People who work late at a monitor need light on the desk and keyboard without a lamp standing there, and without glare on the screen or in their eyes. We want a monitor light bar: a USB desk lamp that rests on the top edge of the monitor. The user fits it without tools or marks on the casing, aims it by hand, and sets power, brightness and warm or cool white on the lamp itself. It is used indoors, for hours a day.

We are a maker of small consumer electronics with our own moulding, machining and final assembly. Regular suppliers cover castings, pressings, extrusions, circuit boards, springs, rubber, cut sheet, plating and standard hardware.

| Subject | Target or limit |
|---|---|
| Volume | 60,000 a year |
| Monitor casing | 15 to 35 mm thick; flat or curved to 1800 mm radius; leaning back up to 20° |
| Cover over the monitor's front | at most 8 mm down from the top |
| Length | at most 500 mm |
| Side view when packed, no cable | within 110 × 100 mm |
| Mass without cable | at most 500 g |
| Light | at least 500 lx on a surface 400 mm below; no direct beam on the screen |
| Aiming range | at least 15°, staying where it is put |
| Finger force on the controls | 1.5 N must not rock the lamp |
| Supply | 5 V, at most 1.5 A; detachable USB-C cable, plug body 12.35 × 6.5 mm |
| Outer surface | at most 55 °C in a 25 °C room |
| Rough handling | 0.7 N·m against either end of the aiming range; 25 N by hand on whatever part grips the monitor |
| Works cost | at most 15 euros, tooling included over two years |

The designer's answer:

**A bar that wants to fall on the keyboard**

The light has to sit ahead of the screen, so its weight always tries to tip the lamp forwards. I expect a bar of about 177 g, or 1.74 N, with its middle 28 mm ahead of whatever carries it. That load, and casings from 15 to 35 mm, decide the layout.

The obvious answer is a spring clip. With about 60 g of clip behind a 177 g bar, the centre of gravity lies some 18 mm in front of the screen. Only the clip's grip on a smooth casing then keeps the lamp up, and the user has to hold the clip open while steering a long bar. A fixed weight behind the monitor balances the bar, but a shape that clears 35 mm stands 20 mm off a 15 mm casing, so nothing steadies it there.

I choose a saddle on the top edge, a lip in front, and a swinging leg behind with a steel weight in it. The weight is a 30 mm round bar, 37 mm long: 26.2 cm³ × 7.85 = 205 g, or 1.16 times the bar. It costs mass, but needs no spring, and sawn stock bar is cheaper than a casting with its own tool.

The weight hangs 38 mm below the axle. The toe's centre is 39 mm ahead of the axle and 46 mm below it, with a 10 mm radius and a 2 mm pad. It meets a 15 mm casing with the leg at 30° and a 35 mm casing at 49°, so the weight stands 19 to 29 mm behind the axle. The toe pushes with 2.0 N × 19 / 59 = 0.65 N on the thin casing and about 1 N on the thick one. With the monitor leaning back 20°, the thin casing still gets 38 × sin 10° = 6.6 mm of lever, or 0.2 N at most, since the toe itself hangs forward and takes a little off. The top of the toe slopes at 35°, so at 49° it still stands 6° clear of a plumb casing. The leg opens to 52°, which leaves 2 to 3 mm for hooking it over 35 mm, and folds to −14° for packing.

The saddle is 45 mm wide. Across that width an 1800 mm curve departs from flat by 22.5² / 3600 = 0.14 mm, which a 1 mm silicone pad takes up. The lip reaches 6 mm down the front.

**Aiming without a loose joint**

A round bar turning in its clip would need few parts. But the cable socket would sweep through the clip, and moulded plastic that does the gripping relaxes with nothing to make up for it. So the bar is oval, 27 × 18 mm, and cannot turn in its collar. A link on the collar turns on an M3 screw between two nylon washers. Four disc springs keep 105 N on the joint as the plastic creeps. Two faces × 105 N × 0.2 × 2.6 mm gives 109 N·mm against the bar's 1.74 × 28 = 49 N·mm.

Two fins on the link stop it 5° down and 15° up. At 0.7 N·m and a 15 mm lever they share 47 N. Each is 3 mm thick and 6.9 mm high where it leaves the barrel: 23.5 × 11 / 23.7 = 11 MPa. The 18 × 4 mm neck sees at most 700 / 48 = 15 MPa. Collar and saddle base are PC-ABS, because one has to spring over the bar and the other carries the lugs and stops.

**Light down, heat out**

The window is about 30 mm ahead of the screen. A plain diffuser throwing light 45° backwards would hit the screen about 20 mm below its top. I therefore use a narrow 8 mm window, a mirror strip behind the LEDs, and a prism on the window's inner side. Eighty LEDs at 5.4 mm pitch, warm and cool in turn, give the colour range. At 1 A in all, each carries about 12 mA with both colours fully lit.

The 5 W leaves through the housing. In a plastic housing, 5.7 W per metre would go each way through a 1 mm web for 4.5 mm: 5.7 × 0.0045 / (0.2 × 0.001) = 128 K by that path. In aluminium the same drop is a fraction of a degree. The skin has 0.075 × 0.45 = 0.034 m², so at 10 W/m²K it rises about 15 K.

An aluminium extrusion also gives the board grooves, lens grooves and control-board ledges for one die, where separate carriers would add moulds and assembly time. It is 6063 with a 1 mm skin, sawn to 447 mm, milled for the key panel, drilled and anodised. The lens is extruded acrylic, 438.8 mm long, with 1.2 mm of end room. Acrylic outgrows aluminium by about 0.6 mm over 30 K, and foam at the ends follows it.

I stop at 450 mm overall. Another 50 mm would add about 20 g of bar and 23 g of counterweight, and use most of what is left to 500 g.

**Controls that must not be pushed**

On a 15 mm casing the centre of gravity is about 18.5 mm behind the screen's face with the bar aimed down. That gives 4.3 × 18.5 = 80 N·mm against rocking. The monitor's push on the toe, 0.65 N at 49 mm below the lip's pad, takes off 32. The front of a 10 mm key in the middle of the bar would be 37 mm ahead of the screen's face, where 48 / 37 = 1.3 N starts to rock the lamp forwards. The keys are therefore 8 mm across and sit 5 mm further back, which brings their front to 31 mm: 48 / 31 = 1.55 N. The outer keys end 64 mm from the middle and the saddle's pad at 20 mm, so 4.3 N × 20 / 44 = 1.95 N there rocks it sideways. Many push switches need more than 1.5 N, so I use four touch keys, whose dimples follow the panel's curve. Conductive foam 3.8 mm high and 6 mm across is squeezed to 3 mm between the control board and the ABS panel, and to 2.6 mm at its rear edge, where the panel curves down.

**Moulded pieces and bought parts**

At 60,000 a year, moulds pay. ABS serves for caps, key panel, saddle shell, leg shell and leg cover, with walls of 1.5 to 2 mm. The caps snap in with a barb, so the ends need no screws. Pads are die-cut silicone or foam with an adhesive back. I buy the 2.2 × 8 tapping screws, the pivot hardware, a 4 × 40 mm pin for the axle, the USB-C socket and a block of four spring contacts that joins the two boards without wires.

**Order of assembly**

The LED board slides into the housing. The control board drops into the opening, the key panel follows, and two screws go up through the window. These also clamp the LED board to the web, so they come before the lens. Then come lens and caps. Separately, the link is bolted to the saddle base and its friction set. The weight is closed into the leg, the toe gets its pad, and the axle is slid through leg and base. The saddle shell goes on, and its side walls keep the axle in. The saddle's and the lip's pads follow, and the bar snaps up into the collar last. Holes in the saddle pad leave the shell's screws free, so the friction can be set again.

**Check against the brief**

- Casings of 15 to 35 mm: met for reach. On 15 mm the centre of gravity lies about 4 mm behind the rear edge, and toe and lip carry that moment. The 1800 mm curve is met by the pads. Fitting takes no tools, as the lamp only rests on the edge; whether the silicone marks a casing in long use is to be tested.
- Lean of 20°: missed on a 15 mm casing with the bar raised. The centre of gravity then stands about 4 mm behind the rear edge, so 4.3 × 4 = 17 N·mm tips the lamp backwards. The toe still presses, with 0.2 N at most, but that holds only 0.2 × 52 = 10. Before release the leg's axle needs about 20 N·mm of friction, which adds 20 × 52 / 59 = 18; the user must then press the leg shut on a leaning monitor. The model's axle still turns freely. What has to be worked out is a friction that stays near 20 N·mm as the plastic creeps, for above 2.0 × 19 = 38 N·mm the weight no longer shuts the leg on an upright monitor. Grip to be tested.
- Front cover: met, 6 mm.
- Length: met, 450 mm.
- Packed side view: met, about 97 × 85 mm.
- Mass: met, about 440 g.
- 500 lx, and no beam on the screen: both to be tested, the second also with the bar aimed fully down. Glare in the eyes isn't shown either: the front edge of the beam has to be worked out with the bar raised 15°. Mirror height and prism angle are my least certain sizes.
- Aiming: met, 20°. Raising the bar takes about 4 to 6 N, more than rocks the lamp, so the user must steady the saddle with a finger.
- 1.5 N on the controls: not shown. The sum gives 1.55 N at the front of a key on a 15 mm casing, only 3% over the limit and on estimated masses. The touch keys need no force, so only a user who leans on them will rock the lamp. The friction that the axle needs can undo this: with the leg pressed shut it adds up to 20 / 59 = 0.34 N at the toe, which takes off another 17 N·mm and leaves 31 / 31 = 1.0 N, a miss. Friction, key position and counterweight have to be settled together before release, and rocking tested with the friction in place. The pads must not be tacky, or a lamp that has been pushed may stay cocked.
- Supply: met, 1 A at 5 V, with 0.5 mm free beside and below the plug's body.
- Surface: about 40 °C estimated, to be tested.
- Rough handling: to be tested. Link, fins and the leg's necks stay below 20 MPa. The doubts are the collar's jaws when the bar is forced down, and the 1.8 mm strip behind the leg's open stop, which leans on the saddle shell after 0.2 mm. The stress in the jaws beside the socket's notch, and in strip and shell wall under the 25 N, must be calculated before the moulds are ordered.
- Cost: not costed. Parts, assembly time and tooling spread over 120,000 lamps still have to be added up against the 15 euros. The single housing extrusion, extruded lens, sawn weight, snap-in caps and absence of a clamp spring serve it.
- Volume: every process here suits 60,000 a year.

design.py (build123d, millimetres) builds the pieces and their assembly, and ends with product, the parts list, where each made piece names the folder of its shop programs. Its other words: bodies: what moves as one, the first standing still; joins: how the copies of a body hold; joints: a tree, each at 0 in the pose drawn; holds_by: the pair that keeps a setting, or hand, or load; loose: taken away before the rest moves; stops: copies that meet at the end of a range; cables: drawn only; order: each copy with the way it comes from, and how far; show: about six seconds of the product at work; stands: false if it is held, hung or bolted down; mounted: what a wall, door or bench holds; prop: only held or worked on; yearly: how many are made in a year; spec: the ratings, loads, sizes and flows of such a product.

FILE: design.py
from math import asin, atan2, cos, degrees, hypot, radians, sin, tan

from build123d import *


DRAFT, SHUT_OFF = 1, 3
PLAY, SLIDE = 0.2, 0.4  # between mouldings, and in the extrusion's grooves

# Bar: its pieces share an origin in the middle of the bar.
BAR_L, BAR_D, BAR_H = 450, 27, 18
WALL = 1
CAP_T, CAP_TONGUE = 1.5, 3.5
CAP_PLUG, CAP_RIB, CAP_GRIP = 5, 1.1, 0.05
CATCH_X, CATCH_D, BARB_W, BARB_H = 12, 4, 2, 0.6  # the caps' barbs, and their holes in the web
FINGER_L, FINGER_Z, FINGER_T = 13.5, 2, 1.25
HOUSING_L = BAR_L - 2 * CAP_T
WINDOW_Y, WINDOW_W = -1.5, 8
CATCH_HOLES = [(side * (HOUSING_L / 2 - CATCH_X), WINDOW_Y) for side in (-1, 1)]
WEB_Z = 0.5  # underside of the web
LEDGE_Y = (-7, 9)  # the control board's ledges
LENS_L = HOUSING_L - 2 * CAP_TONGUE - 1.2
LENS_Y, LENS_Z, LENS_T = (-6.9, 5.1), -7.6, 1.3  # the flange in its grooves
PRISM_W, PRISM_ANGLE, LENS_BEVEL = 2.8, 18, 0.6
MIRROR_L, MIRROR_H, MIRROR_T, MIRROR_Y = LENS_L - 2, 4, 0.15, WINDOW_Y + WINDOW_W / 2
LENS_PAD = (6, 7.5, 5)  # high, wide, and thick when free
PANEL_L, PANEL_R, SEAM_Z, SEAM = 150, 3, 3, 0.1
PANEL_PLAY = 0.4  # at each end and each screw, for its shrinkage and its growth when warm
PANEL_T, SKIRT_Y, SKIRT_H = 1.5, 11.7, 1.2
KEY_X, KEY_Y, KEY_D, KEY_DIP = (-60, -40, 40, 60), 5, 8, 0.3  # set back, so that a finger doesn't rock the lamp
KEY_SEAT, ELECTRODE_D, ELECTRODE_T = 0.5, 6, 3.8
HOOD_W, HOOD_FOOT, HOOD_T = 18, 22.4, 1.1  # the boss round the socket
CLAMP_X = (-50, -14, 14, 50)  # ribs that hold the control board down
PANEL_SCREWS = [(-69, -3.2), (69, -3.2)]

# Boards
BOARD_T = 1
LED_BOARD_L, LED_BOARD_W = 438, 16
LED_COUNT, LED_PITCH, LED_Y = 80, 5.4, 1.1
CONTROL_L, CONTROL_Y, CONTROL_TAB = 147, (-7.8, 9.8), 12
LED_LIP = 1.2  # the lips of its grooves
CONTACT_X, CONTACT_Y, CONTACTS, CONTACT_PITCH = 22, 3.5, 4, 2.54
CONTACT_WAY, CONTACT_WAY_Y, CONTACT_WAY_R = (15, 11), 2, 2.5
# USB Type-C: receptacle shell and mouth, plug shell, and the largest plug body
SOCKET, SOCKET_L = (8.94, 3.2), 6.8
MOUTH, MOUTH_L = (8.34, 2.56), 6.2
PLUG, PLUG_L, PLUG_BODY = (8.25, 2.4), 6.65, (12.35, 6.5)
SOCKET_Z = SEAM_Z + BOARD_T + SOCKET[1] / 2
CABLE_Y, CABLE_X = 6.5, 17  # where the cable leaves the plug

# Collar and link: origin in the middle of the bar.
COLLAR_W, COLLAR_T, COLLAR_WRAP = 45, 2.75, 45
COLLAR_GRIP = 0.15  # the seat as moulded is so much smaller all round: the bar spreads the jaws by 0.7
NOTCH_W, NOTCH_Z, NOTCH_R = 23, SEAM_Z - SEAM, 3
LINK_L, LINK_W, LINK_T, LINK_ANGLE, BARREL_R = 19, 18, 4, 38, 4.5
PIVOT_Y, PIVOT_Z = 28, -11.25
FIN_R, FIN_T, FIN_X = 16, 3, 7  # the tilt stops
TILT = (-5, 15)

# Saddle: origin on the aiming pivot, at half its height.
SADDLE_W, SADDLE_L, SADDLE_H = 45, 58, 12.5
NOSE, NOSE_CHAMFER = 6, 3
RECESS_L, TAIL_R, SADDLE_T = 7.5, 6, 1.5
ROOM = SADDLE_H / 2 - SADDLE_T
BASE_W, LIP_T, LIP_H = 41, 2, 7
LUG_R, PIVOT_LUG_T, AXLE_LUG_T, EDGE_RIB_H = 4.2, 1.5, 2, 8
PIVOT_GUSSET, AXLE_GUSSET, GUSSET_Z = 38, 20, 2.5
WASHER_T, NUT_AF = 0.5, 5.5  # ISO 7089 and ISO 10511, M3
PIVOT_HOLE, PIVOT_LUG_X = 3.2, LINK_W / 2 + WASHER_T
AXLE_Y, AXLE_D, AXLE_L, AXLE_HOLE = 40, 4, 40, 4.1
BASE_END, STOP_H = SADDLE_L - NOSE - SADDLE_T - PLAY, 5
DISCS, DISC_T, DISC_H = 4, 0.3, 0.36  # disc springs as fitted, at 105 N; 0.55 high when free
SADDLE_SCREWS = [(-14, 18), (14, 18)]
PAD_W, PAD_T, PAD_R, LIP_PAD_H = 36, 1, 1, 5
SADDLE_PAD_W, SADDLE_PAD_L, PAD_HOLE = 40, 26, 5

# Bosses for the 2.2 tapping screws
SCREW_D, SCREW_HOLE, PILOT_D, PILOT_L, BOSS_D = 2.2, 2.4, 1.8, 6.5, 4.6
WEB_HOLE = SCREW_D + 2 * PANEL_PLAY
WELL_D, WELL_BOSS_D, WELL_FLOOR, WELL_L = 4.8, 7.6, 2, 2.5
RIB_T = 1.1

# Leg: origin on the axle, with the weight plumb under it. The toe reaches so far forward that the weight
# hangs behind the axle on every casing and presses the toe on, also when the monitor leans back 20 degrees
LEG_L, LEG_W, LEG_H, LEG_T = 38, 42, 48, 2
LEG_TOP, LEG_BOTTOM = LEG_H / 2 - LEG_L, -LEG_H / 2 - LEG_L
WEIGHT_D, WEIGHT_L = 30, 37
WEIGHT_PAD, WEIGHT_GAP = (30, 10, 3), 2  # the foam when free, and its room behind the weight
LEG_BACK, BACK_R, CORNER_R = WEIGHT_D / 2 + WEIGHT_GAP + LEG_T, 11, 4
TOE_Y, TOE_Z, TOE_R, INSTEP, SOLE = -39, -46, 10, 35, 2  # centre and radius; the slopes of its top and underside
HEEL_Y, ARCH_Y = -10, -15
CRADLE_X, CRADLE_T, CRADLE_Y = 10, 1.8, -3
KNUCKLE_X, KNUCKLE_T, NECK_LEAN = 18.3, 4, 22
AXLE_LUG_X = KNUCKLE_X - KNUCKLE_T / 2 - 0.3 - AXLE_LUG_T
LEG_SCREWS = [(x, z - LEG_L) for z in (20, -20) for x in (-CRADLE_X, CRADLE_X)]
STEP_W, STEP_H = 0.9, 1.2
LEG_PAD_T, LEG_PAD_WRAP, LEG_PAD_TAIL = 2, 135, 5
LEG_SHUT, LEG_OPEN = -14, 52
NECK_WAY = [AXLE_Y + (side * LUG_R + SADDLE_H / 2 * sin(radians(angle - NECK_LEAN))) / cos(radians(angle - NECK_LEAN))
            for side, angle in ((-1, LEG_SHUT), (1, LEG_OPEN))]

# The monitor that the lamp sits on
MONITOR_W, MONITOR_T, MONITOR_R, BEZEL = 600, 15, 1800, 2.5
MONITOR_H = 250
SCREEN_Y = LIP_T / 2 + PAD_T
PAD_HOLES = [(x, y - SCREEN_Y - SADDLE_PAD_L / 2) for x, y in SADDLE_SCREWS]
LEG_ANGLE = degrees(atan2(-TOE_Y, -TOE_Z) + asin((SCREEN_Y + MONITOR_T + LEG_PAD_T + TOE_R - AXLE_Y) / hypot(TOE_Y, TOE_Z)))

UP = (Align.CENTER, Align.CENTER, Align.MIN)


def oval(grow=0, mode=Mode.ADD):
    """The bar's outline, grown all round."""
    return SlotOverall(BAR_D + 2 * grow, BAR_H + 2 * grow, mode=mode)


def patch(u0, u1, v0, v1, mode=Mode.ADD):
    """A rectangle between its four sides."""
    with Locations(((u0 + u1) / 2, (v0 + v1) / 2)):
        return Rectangle(abs(u1 - u0), abs(v1 - v0), mode=mode)


def posts(plane, places, d, length, taper=0, mode=Mode.ADD):
    """Round bosses or holes that start on a plane."""
    with Locations(*[plane * Pos(*place) * Rot(180 * (length < 0), 0, 0) for place in places]):
        if taper:
            return Cone(d / 2, d / 2 - abs(length) * tan(radians(taper)), abs(length), align=UP, mode=mode)
        return Cylinder(d / 2, abs(length), align=UP, mode=mode)


def webs(outline, places, thickness, root):
    """Plates of one outline across x, which thin by their draft on both sides of the plane at their root."""
    with BuildPart() as plates:
        with BuildSketch(root):
            with Locations(*[(x, 0) for x in places]):
                Rectangle(thickness, 2 * SADDLE_L)
        extrude(amount=SADDLE_H, both=True, taper=DRAFT / 2)
        with BuildSketch(Plane.YZ):
            add(outline)
        extrude(amount=PANEL_L, both=True, mode=Mode.INTERSECT)
    return plates.part


def housing_section():
    groove = (LED_BOARD_W + SLIDE) / 2
    with BuildSketch() as section:
        oval()
        oval(-WALL, Mode.SUBTRACT)
        # Web, and the ledges for the control board
        patch(-BAR_D / 2, BAR_D / 2, WEB_Z, WEB_Z + WALL)
        with Locations(*[(y, 0) for y in LEDGE_Y]):
            patch(-WALL / 2, WALL / 2, WEB_Z, SEAM_Z)
        # Grooves for the LED board
        floor = WEB_Z - BOARD_T - SLIDE
        patch(-groove - WALL, groove + WALL, floor - WALL, WEB_Z)
        patch(-groove, groove, floor, WEB_Z, Mode.SUBTRACT)
        patch(-groove + LED_LIP, groove - LED_LIP, floor - WALL, WEB_Z, Mode.SUBTRACT)
        # Window, and the grooves for the lens
        front, rear, roof = LENS_Y[0] - SLIDE / 2, LENS_Y[1] + SLIDE / 2, LENS_Z + LENS_T + SLIDE
        patch(front - WALL, rear + WALL, -BAR_H / 2, roof + WALL)
        patch(front, rear, LENS_Z, roof, Mode.SUBTRACT)
        patch(WINDOW_Y - WINDOW_W / 2, WINDOW_Y + WINDOW_W / 2, -BAR_H / 2, LENS_Z, Mode.SUBTRACT)
        patch(WINDOW_Y - WINDOW_W / 2, MIRROR_Y + WALL + SLIDE, roof, roof + WALL, Mode.SUBTRACT)
        oval(mode=Mode.INTERSECT)
        corners = [v for v in section.vertices() if abs(abs(v.X) - (BAR_D - BAR_H) / 2) > 0.01]
        fillet(corners, 0.3)
    return section.sketch


def make_housing():
    with BuildPart() as housing:
        with BuildSketch(Plane.YZ):
            add(housing_section())
        extrude(amount=HOUSING_L / 2, both=True)
        # Opening for the key panel
        with BuildSketch(Plane.XZ):
            with Locations((0, SEAM_Z + BAR_H / 2)):
                RectangleRounded(PANEL_L, BAR_H, PANEL_R)
        extrude(amount=BAR_D, both=True, mode=Mode.SUBTRACT)
        # Ways through the web for the spring contacts, the panel's screws and the caps' barbs
        with BuildSketch(Plane.XY.offset(WEB_Z)):
            with Locations((CONTACT_X, CONTACT_WAY_Y)):
                RectangleRounded(*CONTACT_WAY, CONTACT_WAY_R)
            with Locations(*PANEL_SCREWS):
                Circle(WEB_HOLE / 2)
            with Locations(*CATCH_HOLES):
                Circle(CATCH_D / 2)
        extrude(amount=WALL, mode=Mode.SUBTRACT)
    return housing.part


def make_left_cap():
    """Its shoulder lies at x = 0."""
    with BuildPart() as cap:
        with BuildSketch(Plane.YZ):
            oval()
        extrude(amount=-CAP_T)
        fillet(cap.faces().sort_by(Axis.X)[0].edges(), 0.5)
        # Ribs that press into the housing above and below its web
        with BuildSketch(Plane.YZ):
            oval(CAP_GRIP - WALL)
            oval(-WALL - CAP_RIB, Mode.SUBTRACT)
            patch(-BAR_D, BAR_D, WEB_Z - SLIDE, FINGER_Z + SLIDE, Mode.SUBTRACT)
            patch(-BAR_D, BAR_D, -BAR_H, -BAR_H / 4, Mode.SUBTRACT)
        extrude(amount=CAP_PLUG, taper=DRAFT / 2)
        chamfer([e for f in cap.faces().group_by(Axis.X)[-1] for e in f.edges()], 0.3)
        # Tongue that closes the end of the window
        with BuildSketch(Plane.YZ):
            with Locations((WINDOW_Y, 0)):
                patch(PLAY - WINDOW_W / 2, WINDOW_W / 2 - PLAY, -BAR_H / 2, LENS_Z)
            oval(mode=Mode.INTERSECT)
        extrude(amount=CAP_TONGUE, taper=DRAFT)
        # Finger that lies over the web, and its barb
        with BuildSketch(Plane.YZ):
            patch(WINDOW_Y - CATCH_D / 2, WINDOW_Y + CATCH_D / 2, FINGER_Z, FINGER_Z + FINGER_T)
        extrude(amount=FINGER_L, taper=DRAFT / 2)
        with BuildSketch(Plane.XZ.offset(-WINDOW_Y)):
            catch, tip, root = CATCH_X - CATCH_D / 2 + 0.5, WEB_Z + WALL - BARB_H, FINGER_Z + PLAY
            Polygon((catch, root), (catch, tip), (catch + 0.5, tip), (FINGER_L, root), align=None)
        extrude(amount=BARB_W / 2, both=True)
    return cap.part


def make_right_cap():
    return mirror(make_left_cap(), Plane.YZ)


def lens_section():
    half, top, face = (WINDOW_W - SLIDE) / 2, LENS_Z + LENS_T, PLAY - BAR_H / 2
    with BuildSketch() as section:
        patch(*LENS_Y, LENS_Z, top)
        # Fin behind the LEDs that carries the mirror
        patch(MIRROR_Y, MIRROR_Y + WALL, top, top + MIRROR_H)
        with Locations((WINDOW_Y, 0)):
            # The front flank is bevelled, so that it reflects no light onto the screen
            Polygon((-half, LENS_Z), (LENS_BEVEL - half, face), (half, face), (half, LENS_Z), align=None)
            # Prism that turns the rear of the beam away from the screen and the front away from the eyes
            Polygon((-half, top), (half, top), (half - PRISM_W, top + PRISM_W * tan(radians(PRISM_ANGLE))), align=None)
    return section.sketch


def make_lens():
    with BuildPart() as lens:
        with BuildSketch(Plane.YZ):
            add(lens_section())
        extrude(amount=LENS_L / 2, both=True)
    return lens.part


def make_mirror():
    """Silvered film, rolled onto the lens's fin before that goes in; it throws the LEDs' rearward light onto the desk"""
    with BuildPart() as film:
        Box(MIRROR_L, MIRROR_H, MIRROR_T, align=UP)
    return film.part


def foam(size):
    """A block of foam with an adhesive back, as thick as it is when free"""
    with BuildPart() as block:
        Box(*size, align=UP)
    return block.part


def make_lens_pad():
    """One on each cap presses on the lens's end and covers the gap there."""
    return foam(LENS_PAD)


def hood(inset=0):
    """The boss round the socket, or the room inside it."""
    foot, top, rear = SEAM_Z + SEAM, BAR_H / 2 - inset, BAR_D / 2 - min(inset, HOOD_T)
    with BuildPart() as boss:
        with BuildSketch(Plane.XY.offset(foot)):
            patch(inset - HOOD_FOOT / 2, HOOD_FOOT / 2 - inset, 0, rear)
        with BuildSketch(Plane.XY.offset(top)):
            patch(inset - HOOD_W / 2, HOOD_W / 2 - inset, 0, rear - 0.3)
        loft(ruled=True)
    return boss.part


def make_key_panel():
    ceiling, keys = BAR_H / 2 - PANEL_T, [(x, KEY_Y) for x in KEY_X]
    # Dimples that follow the bar's curve
    with BuildPart() as dimples:
        posts(Plane.XY.offset(BAR_H / 2 + KEY_DIP), keys, KEY_D, -BAR_H / 4)
        with BuildSketch(Plane.YZ):
            oval(-KEY_DIP)
        extrude(amount=PANEL_L / 2, both=True, mode=Mode.SUBTRACT)
    with BuildPart() as panel:
        with BuildSketch(Plane.YZ):
            oval()
        extrude(amount=PANEL_L / 2, both=True)
        with BuildSketch(Plane.XZ):
            with Locations((0, SEAM_Z + BAR_H / 2)):
                RectangleRounded(PANEL_L - 2 * PANEL_PLAY, BAR_H - 2 * SEAM, PANEL_R - SEAM)
        extrude(amount=BAR_D, both=True, mode=Mode.INTERSECT)
        add(hood())
        # Skirts that set it in the opening, and the room between them
        with BuildSketch(Plane.YZ):
            patch(-SKIRT_Y, SKIRT_Y, SEAM_Z - SKIRT_H, SEAM_Z + BOARD_T)
        extrude(amount=PANEL_L / 2 - 2 * PANEL_R, both=True)
        with BuildSketch(Plane.YZ):
            oval(-PANEL_T)
            patch(RIB_T - SKIRT_Y, SKIRT_Y - RIB_T, 0, BAR_H, Mode.INTERSECT)
        extrude(amount=PANEL_L / 2, both=True, mode=Mode.SUBTRACT)
        # Room and doorway for the socket
        add(hood(PANEL_T), mode=Mode.SUBTRACT)
        with BuildSketch(Plane.XY.offset(SEAM_Z + SEAM)):
            patch(PANEL_T - HOOD_FOOT / 2, HOOD_FOOT / 2 - PANEL_T, 0, BAR_D / 2)
        extrude(amount=-SEAM_Z, mode=Mode.SUBTRACT)
        with BuildSketch(Plane.XZ) as door:
            patch(-SOCKET[0] / 2 - PLAY, SOCKET[0] / 2 + PLAY, 0, SOCKET_Z + SOCKET[1] / 2 + PLAY)
            fillet(door.vertices().group_by(Axis.Y)[-1], 1.5)
        extrude(amount=-BAR_D, mode=Mode.SUBTRACT)
        # Ribs over the board's edges
        with BuildSketch(mode=Mode.PRIVATE) as rib:
            oval(-PANEL_T / 2)
            patch(-BAR_D, BAR_D, SEAM_Z + BOARD_T + SEAM, BAR_H, Mode.INTERSECT)
            patch(LEDGE_Y[0] + WALL / 2, LEDGE_Y[1] - WALL / 2, 0, BAR_H, Mode.SUBTRACT)
        add(webs(rib.sketch, CLAMP_X, RIB_T, Plane.XY.offset(BAR_H / 2)))
        # Keys: a seat for the electrode, and a dimple for the finger
        posts(Plane.XY.offset(ceiling - KEY_SEAT), keys, ELECTRODE_D + 1, KEY_SEAT + PLAY)
        add(dimples.part, mode=Mode.SUBTRACT)
        # Screw bosses
        web = Plane.XY.offset(WEB_Z + WALL)
        posts(web, PANEL_SCREWS, BOSS_D, PILOT_L + PLAY, -DRAFT / 2)
        posts(web, PANEL_SCREWS, PILOT_D, PILOT_L, DRAFT / 2, Mode.SUBTRACT)
    return panel.part


def make_led_board():
    """Parts lie on top, and the board is fitted turned over about x."""
    with BuildPart() as board:
        with BuildSketch():
            RectangleRounded(LED_BOARD_L, LED_BOARD_W, 1)
            with Locations(*[(x, -y) for x, y in PANEL_SCREWS]):
                SlotOverall(WEB_HOLE, SCREW_HOLE, mode=Mode.SUBTRACT)
        extrude(amount=BOARD_T)
    return board.part


def make_control_board():
    with BuildPart() as board:
        with BuildSketch() as outline:
            patch(-CONTROL_L / 2, CONTROL_L / 2, *CONTROL_Y)
            patch(-CONTROL_TAB / 2, CONTROL_TAB / 2, 0, BAR_D / 2 - HOOD_T - SEAM)
            fillet(outline.vertices(), 1)
            with Locations(*PANEL_SCREWS):
                SlotOverall(BOSS_D + 2 * PANEL_PLAY + PLAY, BOSS_D + 2 * PLAY, mode=Mode.SUBTRACT)
        extrude(amount=BOARD_T)
    return board.part


def make_spring_contacts():
    """Spring-loaded pins under the control board, 3.3 high when free, as they press on the LED board's lands"""
    with BuildPart() as contacts:
        Box(CONTACTS * CONTACT_PITCH, CONTACT_PITCH, 1.8, align=UP)
        with GridLocations(CONTACT_PITCH, 0, CONTACTS, 1):
            Cylinder(0.5, SEAM_Z - WEB_Z, align=UP)
    return contacts.part


def make_touch_electrode():
    with BuildPart() as electrode:
        Cylinder(ELECTRODE_D / 2, ELECTRODE_T, align=UP)
    return electrode.part


def make_socket():
    """USB Type-C receptacle; its mouth lies at the origin and faces +y."""
    with BuildPart() as socket:
        with BuildSketch(Plane.XZ):
            RectangleRounded(*SOCKET, 1.4)
        extrude(amount=SOCKET_L)
        with BuildSketch(Plane.XZ):
            SlotOverall(*MOUTH)
            Rectangle(6.7, 0.7, mode=Mode.SUBTRACT)
        extrude(amount=MOUTH_L, mode=Mode.SUBTRACT)
    return socket.part


def make_usb_c_plug():
    """Angled USB Type-C plug, as it sits in the socket"""
    shoulder = Plane.XZ.offset(MOUTH_L - PLUG_L)
    with BuildPart() as plug:
        with BuildSketch(shoulder):
            SlotOverall(*PLUG)
            Rectangle(6.83, 1.3, mode=Mode.SUBTRACT)
        extrude(amount=PLUG_L)
        with BuildSketch(shoulder):
            RectangleRounded(*PLUG_BODY, 2.5)
        extrude(amount=-10)
        posts(Plane.YZ, [(CABLE_Y, 0)], 5, CABLE_X)
    return plug.part


def make_usb_a_plug():
    """USB Type-A plug, shell 12 x 4.5; the cable leaves at the origin"""
    with BuildPart() as plug:
        with BuildSketch(Plane.YZ):
            RectangleRounded(15, 8, 2)
        extrude(amount=22)
        with BuildSketch(Plane.YZ.offset(22)):
            Rectangle(12, 4.5)
        extrude(amount=12)
    return plug.part


def notch():
    """The room in the collar for the socket's boss, deeper in the middle for the plug."""
    top = BAR_H / 2 + COLLAR_T
    with BuildPart() as room:
        with BuildSketch(Plane((0, BAR_D / 2, top), x_dir=(1, 0, 0), z_dir=(0, 0, -1))):
            RectangleRounded(NOTCH_W, BAR_D, NOTCH_R)
        extrude(amount=top - NOTCH_Z, taper=DRAFT)
        with BuildSketch(Plane.XY.offset(NOTCH_Z)):
            patch(-PLUG_BODY[0] / 2 - 0.5, PLUG_BODY[0] / 2 + 0.5, BAR_D / 4, BAR_D)
        extrude(amount=SOCKET_Z - PLUG_BODY[1] / 2 - 0.5 - NOTCH_Z)
    return room.part


def link_outline():
    """The neck and the barrel of the aiming pivot."""
    with BuildSketch() as link:
        with Locations((PIVOT_Y, PIVOT_Z)):
            Circle(BARREL_R)
            Rectangle(LINK_L, LINK_T, rotation=180 - LINK_ANGLE, align=(Align.MIN, Align.CENTER))
        oval(COLLAR_T)
        fillet(link.vertices().filter_by_position(Axis.X, BAR_D / 2, PIVOT_Y), 0.8)
        oval(COLLAR_T, Mode.SUBTRACT)
    return link.sketch


def fin_outline():
    """The fins on the barrel, whose tips meet the shell and the base at the ends of the tilt."""
    tip, root = FIN_R - 0.5, BARREL_R - 0.5
    upper, lower = (ROOM / cos(radians(angle)) - tip * tan(radians(abs(angle))) for angle in TILT)
    with BuildSketch() as fin:
        with Locations((PIVOT_Y, PIVOT_Z)):
            Polygon((0, -root), (tip, -lower), (FIN_R, 0), (tip, upper), (0, root), align=None)
    return fin.sketch

def make_collar():
    """The C-clip and its link, in one moulding."""
    flat = (BAR_D - BAR_H) / 2
    with BuildPart() as collar:
        with BuildSketch(Plane.YZ):
            oval(COLLAR_T)
        extrude(amount=COLLAR_W / 2, both=True)
        fillet([e for f in collar.faces().filter_by(Axis.X) for e in f.edges()], 0.6)
        extrude(Plane.YZ * link_outline(), LINK_W / 2, both=True)
        add(webs(fin_outline(), (-FIN_X, FIN_X), FIN_T, Plane.XY.offset(PIVOT_Z)))
        # Seat for the bar, the mouth of the C, and the pivot's bore
        with BuildSketch(Plane.YZ):
            oval(-COLLAR_GRIP)
            reach = BAR_H / tan(radians(COLLAR_WRAP))
            Polygon((-flat - reach, -BAR_H), (flat + reach, -BAR_H), (flat, 0), (-flat, 0), align=None)
            with Locations((PIVOT_Y, PIVOT_Z)):
                Circle(PIVOT_HOLE / 2)
        extrude(amount=COLLAR_W / 2, both=True, mode=Mode.SUBTRACT)
        add(notch(), mode=Mode.SUBTRACT)
    return collar.part

def saddle_block(inset=0):
    """The outside of the saddle, or the room inside it."""
    with BuildPart() as block:
        with BuildSketch(Plane.XY.offset(-SADDLE_H / 2)):
            patch(inset - SADDLE_W / 2, SADDLE_W / 2 - inset, inset - NOSE, SADDLE_L - NOSE - inset)
        extrude(amount=SADDLE_H - inset, taper=DRAFT)
        fillet(block.edges().group_by(Axis.Z)[-1].sort_by(Axis.Y)[-1], TAIL_R - inset)
        chamfer(block.edges().group_by(Axis.Z)[-1].sort_by(Axis.Y)[0], NOSE_CHAMFER - 0.6 * inset)
        sides = block.faces().sort_by(Axis.X)
        fillet([e for f in (sides[0], sides[-1]) for e in f.edges().sort_by(Axis.Z)[1:]], 0.5)
    return block.part


def recess():
    """The room in the saddle's nose for the link."""
    with BuildPart() as room:
        with BuildSketch(Plane.XY.offset(-SADDLE_H / 2)):
            lean = SADDLE_H * tan(radians(SHUT_OFF))
            patch(-LINK_W / 2 - PLAY - lean, LINK_W / 2 + PLAY + lean, -2 * NOSE, RECESS_L - NOSE + lean)
        extrude(amount=SADDLE_H, taper=SHUT_OFF)
    return room.part


def make_saddle_shell():
    seat = Plane.XY.offset(WELL_L + WELL_FLOOR - SADDLE_H / 2)
    with BuildPart() as shell:
        add(saddle_block())
        add(saddle_block(SADDLE_T), mode=Mode.SUBTRACT)
        add(recess(), mode=Mode.SUBTRACT)
        # Screw bosses, tied by a rib
        with BuildSketch(Plane.XY.offset(ROOM)):
            x, y = SADDLE_SCREWS[1]
            patch(-x, x, y - RIB_T / 2, y + RIB_T / 2)
        extrude(amount=-3, taper=DRAFT / 2)
        posts(seat, SADDLE_SCREWS, BOSS_D, PILOT_L, -DRAFT / 2)
        posts(seat, SADDLE_SCREWS, PILOT_D, PILOT_L, DRAFT / 2, Mode.SUBTRACT)
    return shell.part


def lugs(x, y, thickness, heel, hole):
    """A pair of lugs on the saddle's base, with their inner faces at x and gussets that run out at y = heel."""
    with BuildSketch() as outline:
        with BuildLine():
            Polyline((y, -SADDLE_H / 2), (heel, -SADDLE_H / 2), (heel, -ROOM), (y + (heel - y) / 3, GUSSET_Z), (y, GUSSET_Z), close=True)
        make_face()
        with Locations((y, 0)):
            Circle(LUG_R)
            patch(-LUG_R, LUG_R, -SADDLE_H / 2, 0)
            Circle(hole / 2, mode=Mode.SUBTRACT)
    foot = thickness + SADDLE_H * tan(radians(DRAFT / 2))
    return webs(outline.sketch, (-x - thickness / 2, x + thickness / 2), foot, Plane.XY.offset(-SADDLE_H / 2))


def make_saddle_base():
    bottom, top = Plane.XY.offset(-SADDLE_H / 2), Plane.XY.offset(-ROOM)
    with BuildPart() as base:
        with BuildSketch(bottom) as plate:
            patch(-BASE_W / 2, BASE_W / 2, -LUG_R, BASE_END)
            fillet(plate.vertices(), 0.5)
            patch(-PIVOT_LUG_X, PIVOT_LUG_X, -LUG_R, -LIP_T / 2, Mode.SUBTRACT)
            # Ways for the leg's necks, whose ends stop the leg
            for side in (-1, 1):
                patch(side * (AXLE_LUG_X + AXLE_LUG_T + PLAY / 2), side * BASE_W, *NECK_WAY, Mode.SUBTRACT)
        extrude(amount=SADDLE_T)
        # Lip in front of the bezel
        with BuildSketch(-bottom):
            RectangleRounded(BASE_W, LIP_T, 0.4)
        extrude(amount=LIP_H, taper=DRAFT / 2)
        # Lugs for the aiming pivot and the axle
        add(lugs(PIVOT_LUG_X, 0, PIVOT_LUG_T, PIVOT_GUSSET, PIVOT_HOLE))
        add(lugs(AXLE_LUG_X, AXLE_Y, AXLE_LUG_T, AXLE_GUSSET, AXLE_HOLE))
        # Edge ribs, and a rib that backs the open stop and is tied to the lugs
        with BuildSketch(top):
            for side in (-1, 1):
                patch(side * (BASE_W / 2 - SADDLE_T), side * BASE_W / 2, LUG_R + 1, NECK_WAY[0] - 1)
        extrude(amount=EDGE_RIB_H, taper=DRAFT / 2)
        with BuildSketch(top):
            patch(0.5 - BASE_W / 2, BASE_W / 2 - 0.5, NECK_WAY[1], BASE_END)
            for side in (-1, 1):
                patch(side * AXLE_LUG_X, side * (AXLE_LUG_X + AXLE_LUG_T), AXLE_Y + AXLE_D * 3 / 4, BASE_END)
        extrude(amount=STOP_H, taper=DRAFT / 2)
        # Wells for the screws' heads
        posts(top, SADDLE_SCREWS, WELL_BOSS_D, WELL_L + WELL_FLOOR - SADDLE_T, DRAFT)
        posts(bottom.offset(WELL_L), SADDLE_SCREWS, WELL_D, -WELL_L, -DRAFT, Mode.SUBTRACT)
        posts(bottom, SADDLE_SCREWS, SCREW_HOLE, SADDLE_H, mode=Mode.SUBTRACT)
    return base.part


def flat_pad(width, length, holes=()):
    """Silicone sheet with an adhesive back"""
    with BuildPart() as pad:
        with BuildSketch():
            RectangleRounded(width, length, PAD_R)
            for hole in holes:
                with Locations(hole):
                    Circle(PAD_HOLE / 2, mode=Mode.SUBTRACT)
        extrude(amount=PAD_T)
    return pad.part


def make_saddle_pad():
    """Its holes leave the shell's screws free, so that the pivot's friction can be set again."""
    return flat_pad(SADDLE_PAD_W, SADDLE_PAD_L, PAD_HOLES)


def make_lip_pad():
    return flat_pad(PAD_W, LIP_PAD_H)


def leg_outline(inset):
    """The leg from the side: its round back, the toe, and a heel for the lower screws."""
    top, bottom, draft = LEG_TOP - inset, LEG_BOTTOM + inset, LEG_BACK * tan(radians(DRAFT))
    half, shift = (INSTEP + SOLE) / 2, inset * tan(radians(45 / 2))
    tip = Vector(TOE_Y, TOE_Z) - Vector((TOE_R - inset) / sin(radians(half)), 0).rotate(Axis.Z, half - SOLE)
    shoulder = (tip.X + (top - draft - tip.Y) / tan(radians(INSTEP)), top - draft)
    arch = (ARCH_Y + shift, tip.Y - (ARCH_Y + shift - tip.X) * tan(radians(SOLE)))
    front = [shoulder, (tip.X, tip.Y), arch, (HEEL_Y + shift, bottom + draft)]
    back = [(LEG_BACK - inset, bottom + draft), (LEG_BACK - inset, top - draft)]
    with BuildSketch() as outline:
        Polygon((0, top), *front, (0, bottom), *back, align=None)
        for corner, radius in zip(front + back, (CORNER_R, TOE_R, -CORNER_R, CORNER_R, BACK_R, BACK_R)):
            fillet(outline.vertices().sort_by_distance(corner)[0], abs(radius - inset))
    return outline.sketch


def leg_half(side, inset=0):
    """The front (-1) or the rear (1) half of the leg, or the room inside it."""
    with BuildPart() as half:
        extrude(Plane.YZ * leg_outline(inset), LEG_W, both=True)
        with BuildSketch(Plane.XZ):
            patch(inset - LEG_W / 2, LEG_W / 2 - inset, -2 * LEG_L, 0)
        extrude(amount=-side * 2 * LEG_L, taper=DRAFT, mode=Mode.INTERSECT)
        parting = half.faces().sort_by(Axis.Y)[0 if side > 0 else -1]
        sides = half.faces().sort_by(Axis.X)
        fillet([e for f in (sides[0], sides[-1]) for e in f.edges() if e not in parting.edges()], max(LEG_T - inset, 0.5))
    return half.part


def leg_rim(inset):
    """The leg's outline where its halves meet."""
    with Locations((0, -LEG_L)):
        return RectangleRounded(LEG_W - 2 * inset, LEG_H - 2 * inset, LEG_T - inset)


def cradle():
    """Two ribs that seat the weight, and the screw bosses above and below it."""
    depth = TOE_R - TOE_Y
    with BuildPart() as ribs:
        with BuildSketch(Plane.XZ.offset(depth)):
            with Locations((-CRADLE_X, -LEG_L), (CRADLE_X, -LEG_L)):
                Rectangle(CRADLE_T, LEG_H)
        extrude(amount=-depth - CRADLE_Y, taper=DRAFT / 2)
        posts(Plane.YZ.offset(-LEG_W / 2), [(0, -LEG_L)], WEIGHT_D, LEG_W, mode=Mode.SUBTRACT)
        with Locations(*[Plane.XZ * Pos(*place) for place in LEG_SCREWS]):
            Cone(BOSS_D / 2, BOSS_D / 2 + depth * tan(radians(DRAFT / 2)), depth, rotation=(0, 0, 90), align=UP)
        add(leg_half(-1, LEG_T / 2), mode=Mode.INTERSECT)
    return ribs.part


def make_leg_shell():
    with BuildPart() as shell:
        add(leg_half(-1))
        # Step that sets the cover
        with BuildSketch(Plane.XZ):
            leg_rim(LEG_T - STEP_W)
        extrude(amount=-STEP_H)
        room = leg_half(-1, LEG_T)
        add(room, mode=Mode.SUBTRACT)
        extrude(room.faces().sort_by(Axis.Y)[-1], STEP_H, mode=Mode.SUBTRACT)
        # Knuckles on leaning necks, whose flanks meet the base when the leg is shut and open
        with BuildSketch(mode=Mode.PRIVATE) as knuckle:
            Circle(LUG_R)
            Rectangle(2 * LUG_R, LEG_L, rotation=-NECK_LEAN, align=(Align.CENTER, Align.MAX))
            patch(-LUG_R, 0, -LEG_L, 0)
            patch(-LEG_L, LEG_L, -2 * LEG_L, LEG_TOP - LEG_T / 2, Mode.SUBTRACT)
            Circle((AXLE_D + PLAY) / 2, mode=Mode.SUBTRACT)
        add(webs(knuckle.sketch, (-KNUCKLE_X, KNUCKLE_X), KNUCKLE_T, Plane.XZ))
        add(cradle())
        posts(Plane.XZ, LEG_SCREWS, BOSS_D, -STEP_H - PLAY, DRAFT / 2)
        posts(Plane.XZ.offset(-STEP_H - PLAY), LEG_SCREWS, PILOT_D, PILOT_L + 4, DRAFT / 2, Mode.SUBTRACT)
    return shell.part


def make_leg_cover():
    """It fits either way up."""
    floor = Plane.XZ.offset(-STEP_H - PLAY - WELL_FLOOR)
    with BuildPart() as bosses:
        posts(Plane.XZ, LEG_SCREWS, WELL_BOSS_D, -LEG_BACK, -DRAFT)
        add(leg_half(1, LEG_T / 2), mode=Mode.INTERSECT)
    with BuildPart() as cover:
        add(leg_half(1))
        add(leg_half(1, LEG_T), mode=Mode.SUBTRACT)
        add(bosses.part)
        # Rebate for the shell's step
        with BuildSketch(Plane.XZ):
            leg_rim(LEG_T - STEP_W - PLAY / 2)
        extrude(amount=-STEP_H - PLAY, mode=Mode.SUBTRACT)
        # Wells for the screws' heads
        posts(floor, LEG_SCREWS, WELL_D, -LEG_BACK, -DRAFT, Mode.SUBTRACT)
        posts(floor, LEG_SCREWS, SCREW_HOLE, WELL_FLOOR, mode=Mode.SUBTRACT)
    return cover.part


def make_leg_pad():
    """Cut flat from adhesive-backed sheet and stuck round the toe, whose axis is x, from its top to its underside"""
    with BuildPart() as pad:
        with BuildSketch(Plane.XY.rotated((INSTEP - 90, 0, 0))) as section:
            patch(-PAD_W / 2, PAD_W / 2, -TOE_R - LEG_PAD_T, -TOE_R)
        revolve(axis=Axis.X, revolution_arc=LEG_PAD_WRAP)
        extrude(section.sketch, LEG_PAD_TAIL)
    return pad.part


def make_counterweight():
    with BuildPart() as weight:
        Cylinder(WEIGHT_D / 2, WEIGHT_L, rotation=(0, 90, 0))
    return weight.part


def make_weight_pad():
    """The cover squeezes it by a third, and it presses the weight into its cradle."""
    return foam(WEIGHT_PAD)


def make_monitor():
    """An 1800R monitor; the middle of its top front edge is the origin."""
    with BuildPart() as monitor:
        with BuildSketch():
            with Locations((0, -MONITOR_R)):
                Circle(MONITOR_R + MONITOR_T)
                Circle(MONITOR_R, mode=Mode.SUBTRACT)
            Rectangle(MONITOR_W, MONITOR_W, mode=Mode.INTERSECT)
        extrude(amount=-MONITOR_H)
        with BuildSketch(Plane.XY.offset(-BEZEL)):
            with Locations((0, -MONITOR_R)):
                Circle(MONITOR_R + 0.5)
            Rectangle(MONITOR_W - 2 * BEZEL, MONITOR_W, mode=Mode.INTERSECT)
        extrude(amount=2 * BEZEL - MONITOR_H, mode=Mode.SUBTRACT)
    return monitor.part


def make_tapping_screw():
    """Pan head, 2.2 x 8"""
    with BuildPart() as screw:
        Cylinder(2.1, 1.8, align=UP)
        fillet(screw.edges().sort_by(Axis.Z)[-1], 0.7)
        posts(Plane.XY, [(0, 0)], SCREW_D, -8)
    return screw.part


def make_pivot_screw():
    """ISO 4762 M3 x 30"""
    with BuildPart() as screw:
        Cylinder(2.75, 3, align=UP)
        posts(Plane.XY, [(0, 0)], 3, -30)
    return screw.part


def make_lock_nut():
    """ISO 10511 M3"""
    with BuildPart() as nut:
        with BuildSketch():
            RegularPolygon(NUT_AF / 2, 6, major_radius=False)
        extrude(amount=2.4)
        Cylinder(2.6, 4, align=UP)
        Hole(1.5)
    return nut.part


def make_washer():
    """Steel and nylon washers for M3"""
    with BuildPart() as washer:
        Cylinder(3.5, WASHER_T, align=UP)
        Hole(1.6)
    return washer.part


def make_disc_spring():
    """DIN 2093, 8 x 3.2 x 0.3"""
    with BuildPart() as disc:
        with BuildSketch(Plane.XZ):
            Polygon((4, 0), (4, DISC_T), (1.6, DISC_H), (1.6, DISC_H - DISC_T), align=None)
        revolve()
    return disc.part


def make_axle():
    """ISO 2338 4 x 40; the side walls of the saddle's shell keep it in."""
    with BuildPart() as axle:
        Cylinder(AXLE_D / 2, AXLE_L, align=UP)
        chamfer(axle.edges().filter_by(GeomType.CIRCLE), 0.4)
    return axle.part


# The screen faces +x.
DESK = Rot(0, 0, 90)
SADDLE = DESK * Pos(0, 0, MONITOR_H + PAD_T + SADDLE_H / 2)
MONITOR = DESK * Pos(0, SCREEN_Y, MONITOR_H)
BAR = SADDLE * Pos(0, -PIVOT_Y, -PIVOT_Z)
AXLE = SADDLE * Pos(0, AXLE_Y, 0)
LEG = AXLE * Rot(LEG_ANGLE, 0, 0)
USB = BAR * Pos(0, BAR_D / 2, SOCKET_Z)
USB_A = DESK * Pos(120, 70, 4)
RIGHT, LEFT, OVER = Rot(0, 90, 0), Rot(0, -90, 0), Rot(180, 0, 0)
STACK_X = PIVOT_LUG_X + PIVOT_LUG_T + WASHER_T

if __name__ == "__main__":
    screw, washer, disc, electrode = make_tapping_screw(), make_washer(), make_disc_spring(), make_touch_electrode()
    lens_pad = make_lens_pad()
    assembly = Compound(children=[
        MONITOR * make_monitor(),  # Monitor-1
        BAR * make_housing(),  # Housing-1
        BAR * Pos(-HOUSING_L / 2, 0, 0) * make_left_cap(),  # Left cap-1
        BAR * Pos(HOUSING_L / 2, 0, 0) * make_right_cap(),  # Right cap-1
        BAR * make_lens(),  # Lens-1
        BAR * Pos(0, MIRROR_Y, LENS_Z + LENS_T + MIRROR_H / 2) * Rot(90, 0, 0) * make_mirror(),  # Mirror-1
        *[BAR * Pos(side * HOUSING_L / 2, WINDOW_Y, LENS_Z + LENS_PAD[0] / 2) * way * lens_pad for side, way in ((-1, RIGHT), (1, LEFT))],  # Lens pad
        BAR * Pos(0, 0, WEB_Z) * OVER * make_led_board(),  # LED board-1
        BAR * Pos(0, 0, SEAM_Z) * make_control_board(),  # Control board-1
        BAR * Pos(CONTACT_X, CONTACT_Y, SEAM_Z) * OVER * make_spring_contacts(),  # Spring contacts-1
        *[BAR * Pos(x, KEY_Y, SEAM_Z + BOARD_T) * electrode for x in KEY_X],  # Touch electrode
        USB * make_socket(),  # USB-C socket-1
        BAR * make_key_panel(),  # Key panel-1
        *[BAR * Pos(x, y, WEB_Z - BOARD_T) * OVER * screw for x, y in PANEL_SCREWS],  # Screw
        BAR * make_collar(),  # Collar-1
        SADDLE * make_saddle_base(),  # Saddle base-1
        SADDLE * make_saddle_shell(),  # Saddle shell-1
        *[SADDLE * Pos(x, y, WELL_L - SADDLE_H / 2) * OVER * screw for x, y in SADDLE_SCREWS],  # Screw
        *[SADDLE * way * Pos(0, 0, LINK_W / 2) * washer for way in (LEFT, RIGHT)],  # Friction washer
        *[SADDLE * way * Pos(0, 0, STACK_X - WASHER_T) * washer for way in (LEFT, RIGHT)],  # Plain washer
        *[SADDLE * LEFT * Pos(0, 0, STACK_X + (k + 1 - k % 2) * DISC_H) * Rot(180 * (k + 1), 0, 0) * disc for k in range(DISCS)],  # Disc spring
        SADDLE * LEFT * Pos(0, 0, STACK_X + DISCS * DISC_H) * make_pivot_screw(),  # Pivot screw-1
        SADDLE * RIGHT * Pos(0, 0, STACK_X) * make_lock_nut(),  # Lock nut-1
        MONITOR * Pos(0, SADDLE_PAD_L / 2, 0) * make_saddle_pad(),  # Saddle pad-1
        MONITOR * Pos(0, 0, PAD_T / 2 - LIP_H / 2) * Rot(90, 0, 0) * make_lip_pad(),  # Lip pad-1
        AXLE * RIGHT * Pos(0, 0, -AXLE_L / 2) * make_axle(),  # Axle-1
        LEG * make_leg_shell(),  # Leg shell-1
        LEG * make_leg_cover(),  # Leg cover-1
        LEG * Pos(0, 0, -LEG_L) * make_counterweight(),  # Counterweight-1
        LEG * Pos(0, LEG_BACK - LEG_T, -LEG_L) * Rot(90, 0, 0) * make_weight_pad(),  # Weight pad-1
        LEG * Pos(0, TOE_Y, TOE_Z) * make_leg_pad(),  # Leg pad-1
        *[LEG * Pos(x, STEP_H + PLAY + WELL_FLOOR, z) * Rot(-90, 0, 0) * screw for x, z in LEG_SCREWS],  # Screw
        USB * make_usb_c_plug(),  # USB-C plug-1
        USB_A * make_usb_a_plug(),  # USB-A plug-1
    ])


def at(place, *point):
    """A point of a piece, in the product's frame."""
    return list((place * Pos(*point)).position)


def way(place, *direction):
    """A direction of a piece, in the product's frame."""
    return list((place * Pos(*direction)).position - place.position)


def copies(name, *numbers):
    return [f"{name}-{n}" for n in numbers]


def made(folder, material, finish, **more):
    return {"folder": folder, "material": material, "finish": finish, **more}


def put(names, side, travel):
    return {"put": names, "from": side, "travel": travel}


BLACK = "#26262a plastic"
ELECTRODES = copies("Touch electrode", 1, 2, 3, 4)
FRONT, BACK, ABOVE, BELOW = [1, 0, 0], [-1, 0, 0], [0, 0, 1], [0, 0, -1]
LEFT_SIDE, RIGHT_SIDE = [0, -1, 0], [0, 1, 0]

product = {
    "name": "USB monitor light bar",
    "yearly": 60000,
    "pieces": {
        "Housing": made("housing", "aluminium 6063-T6", "black anodised"),
        "Left cap": made("left_cap", "ABS", BLACK),
        "Right cap": made("right_cap", "ABS", BLACK),
        "Lens": made("lens", "acrylic", "frosted white"),
        "Mirror": made("mirror", "PET", "silver plastic"),  # film that is sold silvered
        "Lens pad": made("lens_pad", "foam", "black rubber"),
        "LED board": made("led_board", "FR4", "white plastic"),
        "Control board": made("control_board", "FR4", "green plastic"),
        "Touch electrode": made("touch_electrode", "foam", "grey plastic"),  # conductive foam
        "Key panel": made("key_panel", "ABS", BLACK),
        "Collar": made("collar", "PC-ABS", BLACK),
        "Saddle base": made("saddle_base", "PC-ABS", BLACK),
        "Saddle shell": made("saddle_shell", "ABS", BLACK),
        "Saddle pad": made("saddle_pad", "silicone", "black rubber"),
        "Lip pad": made("lip_pad", "silicone", "black rubber"),
        "Leg shell": made("leg_shell", "ABS", BLACK),
        "Leg cover": made("leg_cover", "ABS", BLACK),
        "Leg pad": made("leg_pad", "silicone", "black rubber"),
        "Counterweight": made("counterweight", "mild steel S235", "zinc steel"),
        "Weight pad": made("weight_pad", "foam", "black rubber"),
        "Screw": {"bought": "TAPPING 2.2x8"},
        "Pivot screw": {"bought": "ISO4762 M3x30"},
        "Lock nut": {"bought": "ISO10511 M3"},
        "Plain washer": {"bought": "ISO7089 M3"},
        "Disc spring": {"bought": "disc spring DIN 2093 8 x 3.2 x 0.3", "material": "spring steel", "finish": "blackened steel"},
        "Friction washer": {"bought": "NYLON M3"},
        "Axle": {"bought": "ISO2338 4x40"},
        "Spring contacts": {"bought": "spring-loaded pin connector 4-pin, pitch 2.54, stroke 1, 2 A", "material": "brass C360", "finish": "gold", "grams": 0.3},
        "USB-C socket": {"bought": "USB-C receptacle 6-pin 5 V 3 A", "material": "stainless steel 304", "finish": "steel", "grams": 0.6},
        "USB-C plug": {"bought": "angled USB-C plug of a USB cable 5 V 2 A", "material": "PVC", "finish": "black plastic", "grams": 3},
        "USB-A plug": {"bought": "USB-A plug of a USB cable 5 V 2 A", "material": "PVC", "finish": "black plastic", "grams": 5},
        "Monitor": {"bought": "curved monitor 600 x 250 x 15", "material": "ABS", "finish": "black plastic", "grams": 3000, "prop": True},
    },
    "bodies": {
        "monitor": [],
        "saddle": ["Saddle base-1", "Saddle shell-1", "Saddle pad-1", "Lip pad-1", "Axle-1", "Pivot screw-1", "Lock nut-1", *copies("Screw", 3, 4),
                   *copies("Friction washer", 1, 2), *copies("Plain washer", 1, 2), *copies("Disc spring", 1, 2, 3, 4)],
        "bar": ["Housing-1", "Left cap-1", "Right cap-1", "Lens-1", "Mirror-1", *copies("Lens pad", 1, 2), "LED board-1", "Control board-1",
                *ELECTRODES, "Spring contacts-1", "USB-C socket-1", "USB-C plug-1", "Key panel-1", *copies("Screw", 1, 2), "Collar-1"],
        "leg": ["Leg shell-1", "Leg cover-1", "Counterweight-1", "Weight pad-1", "Leg pad-1", *copies("Screw", 5, 6, 7, 8)],
    },

    "joins": [
        # A barb holds each cap, and its ribs press lightly as well
        ["Left cap-1", "Housing-1", "snap"],
        ["Right cap-1", "Housing-1", "snap"],
        ["Collar-1", "Housing-1", "snap"],
        ["Collar-1", "Key panel-1", "snap"],
        ["Spring contacts-1", "Control board-1", "solder"],
        ["USB-C socket-1", "Control board-1", "solder"],
        ["USB-C plug-1", "USB-C socket-1", "press"],  # its latch springs hold it, and it pulls out by hand
        # No wet glue: all these come with an adhesive back, which conducts on the electrodes
        ["Mirror-1", "Lens-1", "glue"],
        ["Lens pad-1", "Left cap-1", "glue"],
        ["Lens pad-2", "Right cap-1", "glue"],
        ["Weight pad-1", "Leg cover-1", "glue"],
        *[[name, "Control board-1", "glue"] for name in ELECTRODES],
        ["Saddle pad-1", "Saddle base-1", "glue"],
        ["Lip pad-1", "Saddle base-1", "glue"],
        ["Leg pad-1", "Leg shell-1", "glue"],
    ],

    "joints": [
        # The lamp only rests on the monitor, and is lifted off it.
        {"name": "lift", "type": "slide", "on": "monitor", "moves": "saddle", "at": at(MONITOR, 0, 0, 0), "axis": ABOVE,
         "range": [0, 80], "loose": True},
        {"name": "tilt", "type": "hinge", "on": "saddle", "moves": "bar", "at": at(SADDLE, 0, 0, 0), "axis": LEFT_SIDE,
         "range": list(TILT), "holds_by": ["Friction washer-1", "Collar-1"]},
        # The range off the monitor, from folded for packing to a gap of 37; on it the weight shuts the leg until its pad bears, at 0
        {"name": "clamp", "type": "hinge", "on": "saddle", "moves": "leg", "at": at(AXLE, 0, 0, 0), "axis": RIGHT_SIDE,
         "range": [LEG_SHUT - LEG_ANGLE, LEG_OPEN - LEG_ANGLE], "holds_by": "hand"},
    ],
    "stops": [
        {"joint": "tilt", "at": TILT[0], "between": ["Collar-1", "Saddle shell-1"]},
        {"joint": "tilt", "at": TILT[1], "between": ["Collar-1", "Saddle base-1"]},
        {"joint": "clamp", "at": LEG_SHUT - LEG_ANGLE, "between": ["Leg shell-1", "Saddle base-1"]},
        {"joint": "clamp", "at": LEG_OPEN - LEG_ANGLE, "between": ["Leg shell-1", "Saddle base-1"]},
    ],
    "cables": [
        # The USB cable, down the back of the monitor; it is 1500 long and its far plug goes into a 5 V port
        {"d": 3, "finish": "black rubber", "through": [
            ["bar", at(USB, CABLE_X, CABLE_Y, 0), RIGHT_SIDE],
            ["saddle", at(SADDLE, 28, 8, 6), [-1, 0, -1]],
            ["saddle", at(SADDLE, 30, 30, -25), [-0.2, 0, -1]],
            ["monitor", at(DESK, 50, 50, 40), [-0.2, 0.3, -1]],
            ["monitor", at(USB_A, 0, 0, 0), RIGHT_SIDE]]},
    ],
    "order": [
        {"put": ["Monitor-1"]},
        {"group": "lamp", "steps": [
            {"put": ["Saddle base-1"]},
            put(["Collar-1"], ABOVE, 30),
            put(copies("Friction washer", 1, 2), ABOVE, 12),
            put(["Plain washer-2"], RIGHT_SIDE, 15),
            put(["Lock nut-1"], RIGHT_SIDE, 15),
            put(["Plain washer-1"], LEFT_SIDE, 15),
            *[put(copies("Disc spring", k + 1), LEFT_SIDE, 15) for k in range(DISCS)],
            put(["Pivot screw-1"], LEFT_SIDE, 45),
            {"group": "leg", "steps": [
                {"put": ["Leg shell-1"]},
                put(["Counterweight-1"], way(LEG, 0, 1, 0), 40),
                {"group": "cover", "steps": [{"put": ["Leg cover-1"]}, put(["Weight pad-1"], way(LEG, 0, -1, 0), 25)]},
                put(["@cover"], way(LEG, 0, 1, 0), 30),
                put(copies("Screw", 5, 6, 7, 8), way(LEG, 0, 1, 0), 25),
                put(["Leg pad-1"], way(LEG, 0, -1, 0), 20)]},
            put(["@leg"], BELOW, 20),
            put(["Axle-1"], RIGHT_SIDE, 45),
            put(["Saddle shell-1"], ABOVE, 30),
            put(copies("Screw", 3, 4), BELOW, 12),
            put(["Saddle pad-1"], BELOW, 10),
            put(["Lip pad-1"], BACK, 10),
            {"group": "bar", "steps": [
                {"put": ["Housing-1"]},
                put(["LED board-1"], RIGHT_SIDE, BAR_L),
                {"group": "control", "steps": [
                    {"put": ["Control board-1"]},
                    put(["USB-C socket-1", *ELECTRODES], ABOVE, 10),
                    put(["Spring contacts-1"], BELOW, 10)]},
                put(["@control"], ABOVE, 15),
                put(["Key panel-1"], ABOVE, 15),
                put(copies("Screw", 1, 2), BELOW, 20),
                {"group": "optic", "steps": [{"put": ["Lens-1"]}, put(["Mirror-1"], [1, 0, 1], 10)]},
                put(["@optic"], RIGHT_SIDE, BAR_L),
                {"group": "left end", "steps": [{"put": ["Left cap-1"]}, put(["Lens pad-1"], RIGHT_SIDE, 20)]},
                put(["@left end"], LEFT_SIDE, 20),
                {"group": "right end", "steps": [{"put": ["Right cap-1"]}, put(["Lens pad-2"], LEFT_SIDE, 20)]},
                put(["@right end"], RIGHT_SIDE, 20)]},
            # The bar spreads the collar's front jaw, and the boss clicks into the notch
            {"put": ["@bar"], "path": [[0.2, 0, -2], [2.6, 0, -8], [0, 0, -15]]}]},
        put(["@lamp"], ABOVE, 80),
        put(["USB-C plug-1"], BACK, 10),
        put(["USB-A plug-1"], ABOVE, 10),
    ],
    "show": [
        {"move": {"clamp": 20}, "seconds": 1},
        {"move": {"clamp": 0}, "seconds": 0.8},
        {"light": True, "seconds": 1},
        {"move": {"tilt": TILT[1]}, "seconds": 1.2},
        {"move": {"tilt": TILT[0]}, "seconds": 1.2},
        {"move": {"tilt": 0}, "seconds": 0.8},
    ],
    "stands": False,
    "mounted": ["Monitor-1"],
    "spec": {"volts": 5, "watts": 5, "ip": 20, "grams": 440,
             "loads": [{"joint": "tilt", "newton_metres": 0.7}, {"joint": "clamp", "newtons": 25}]},
}
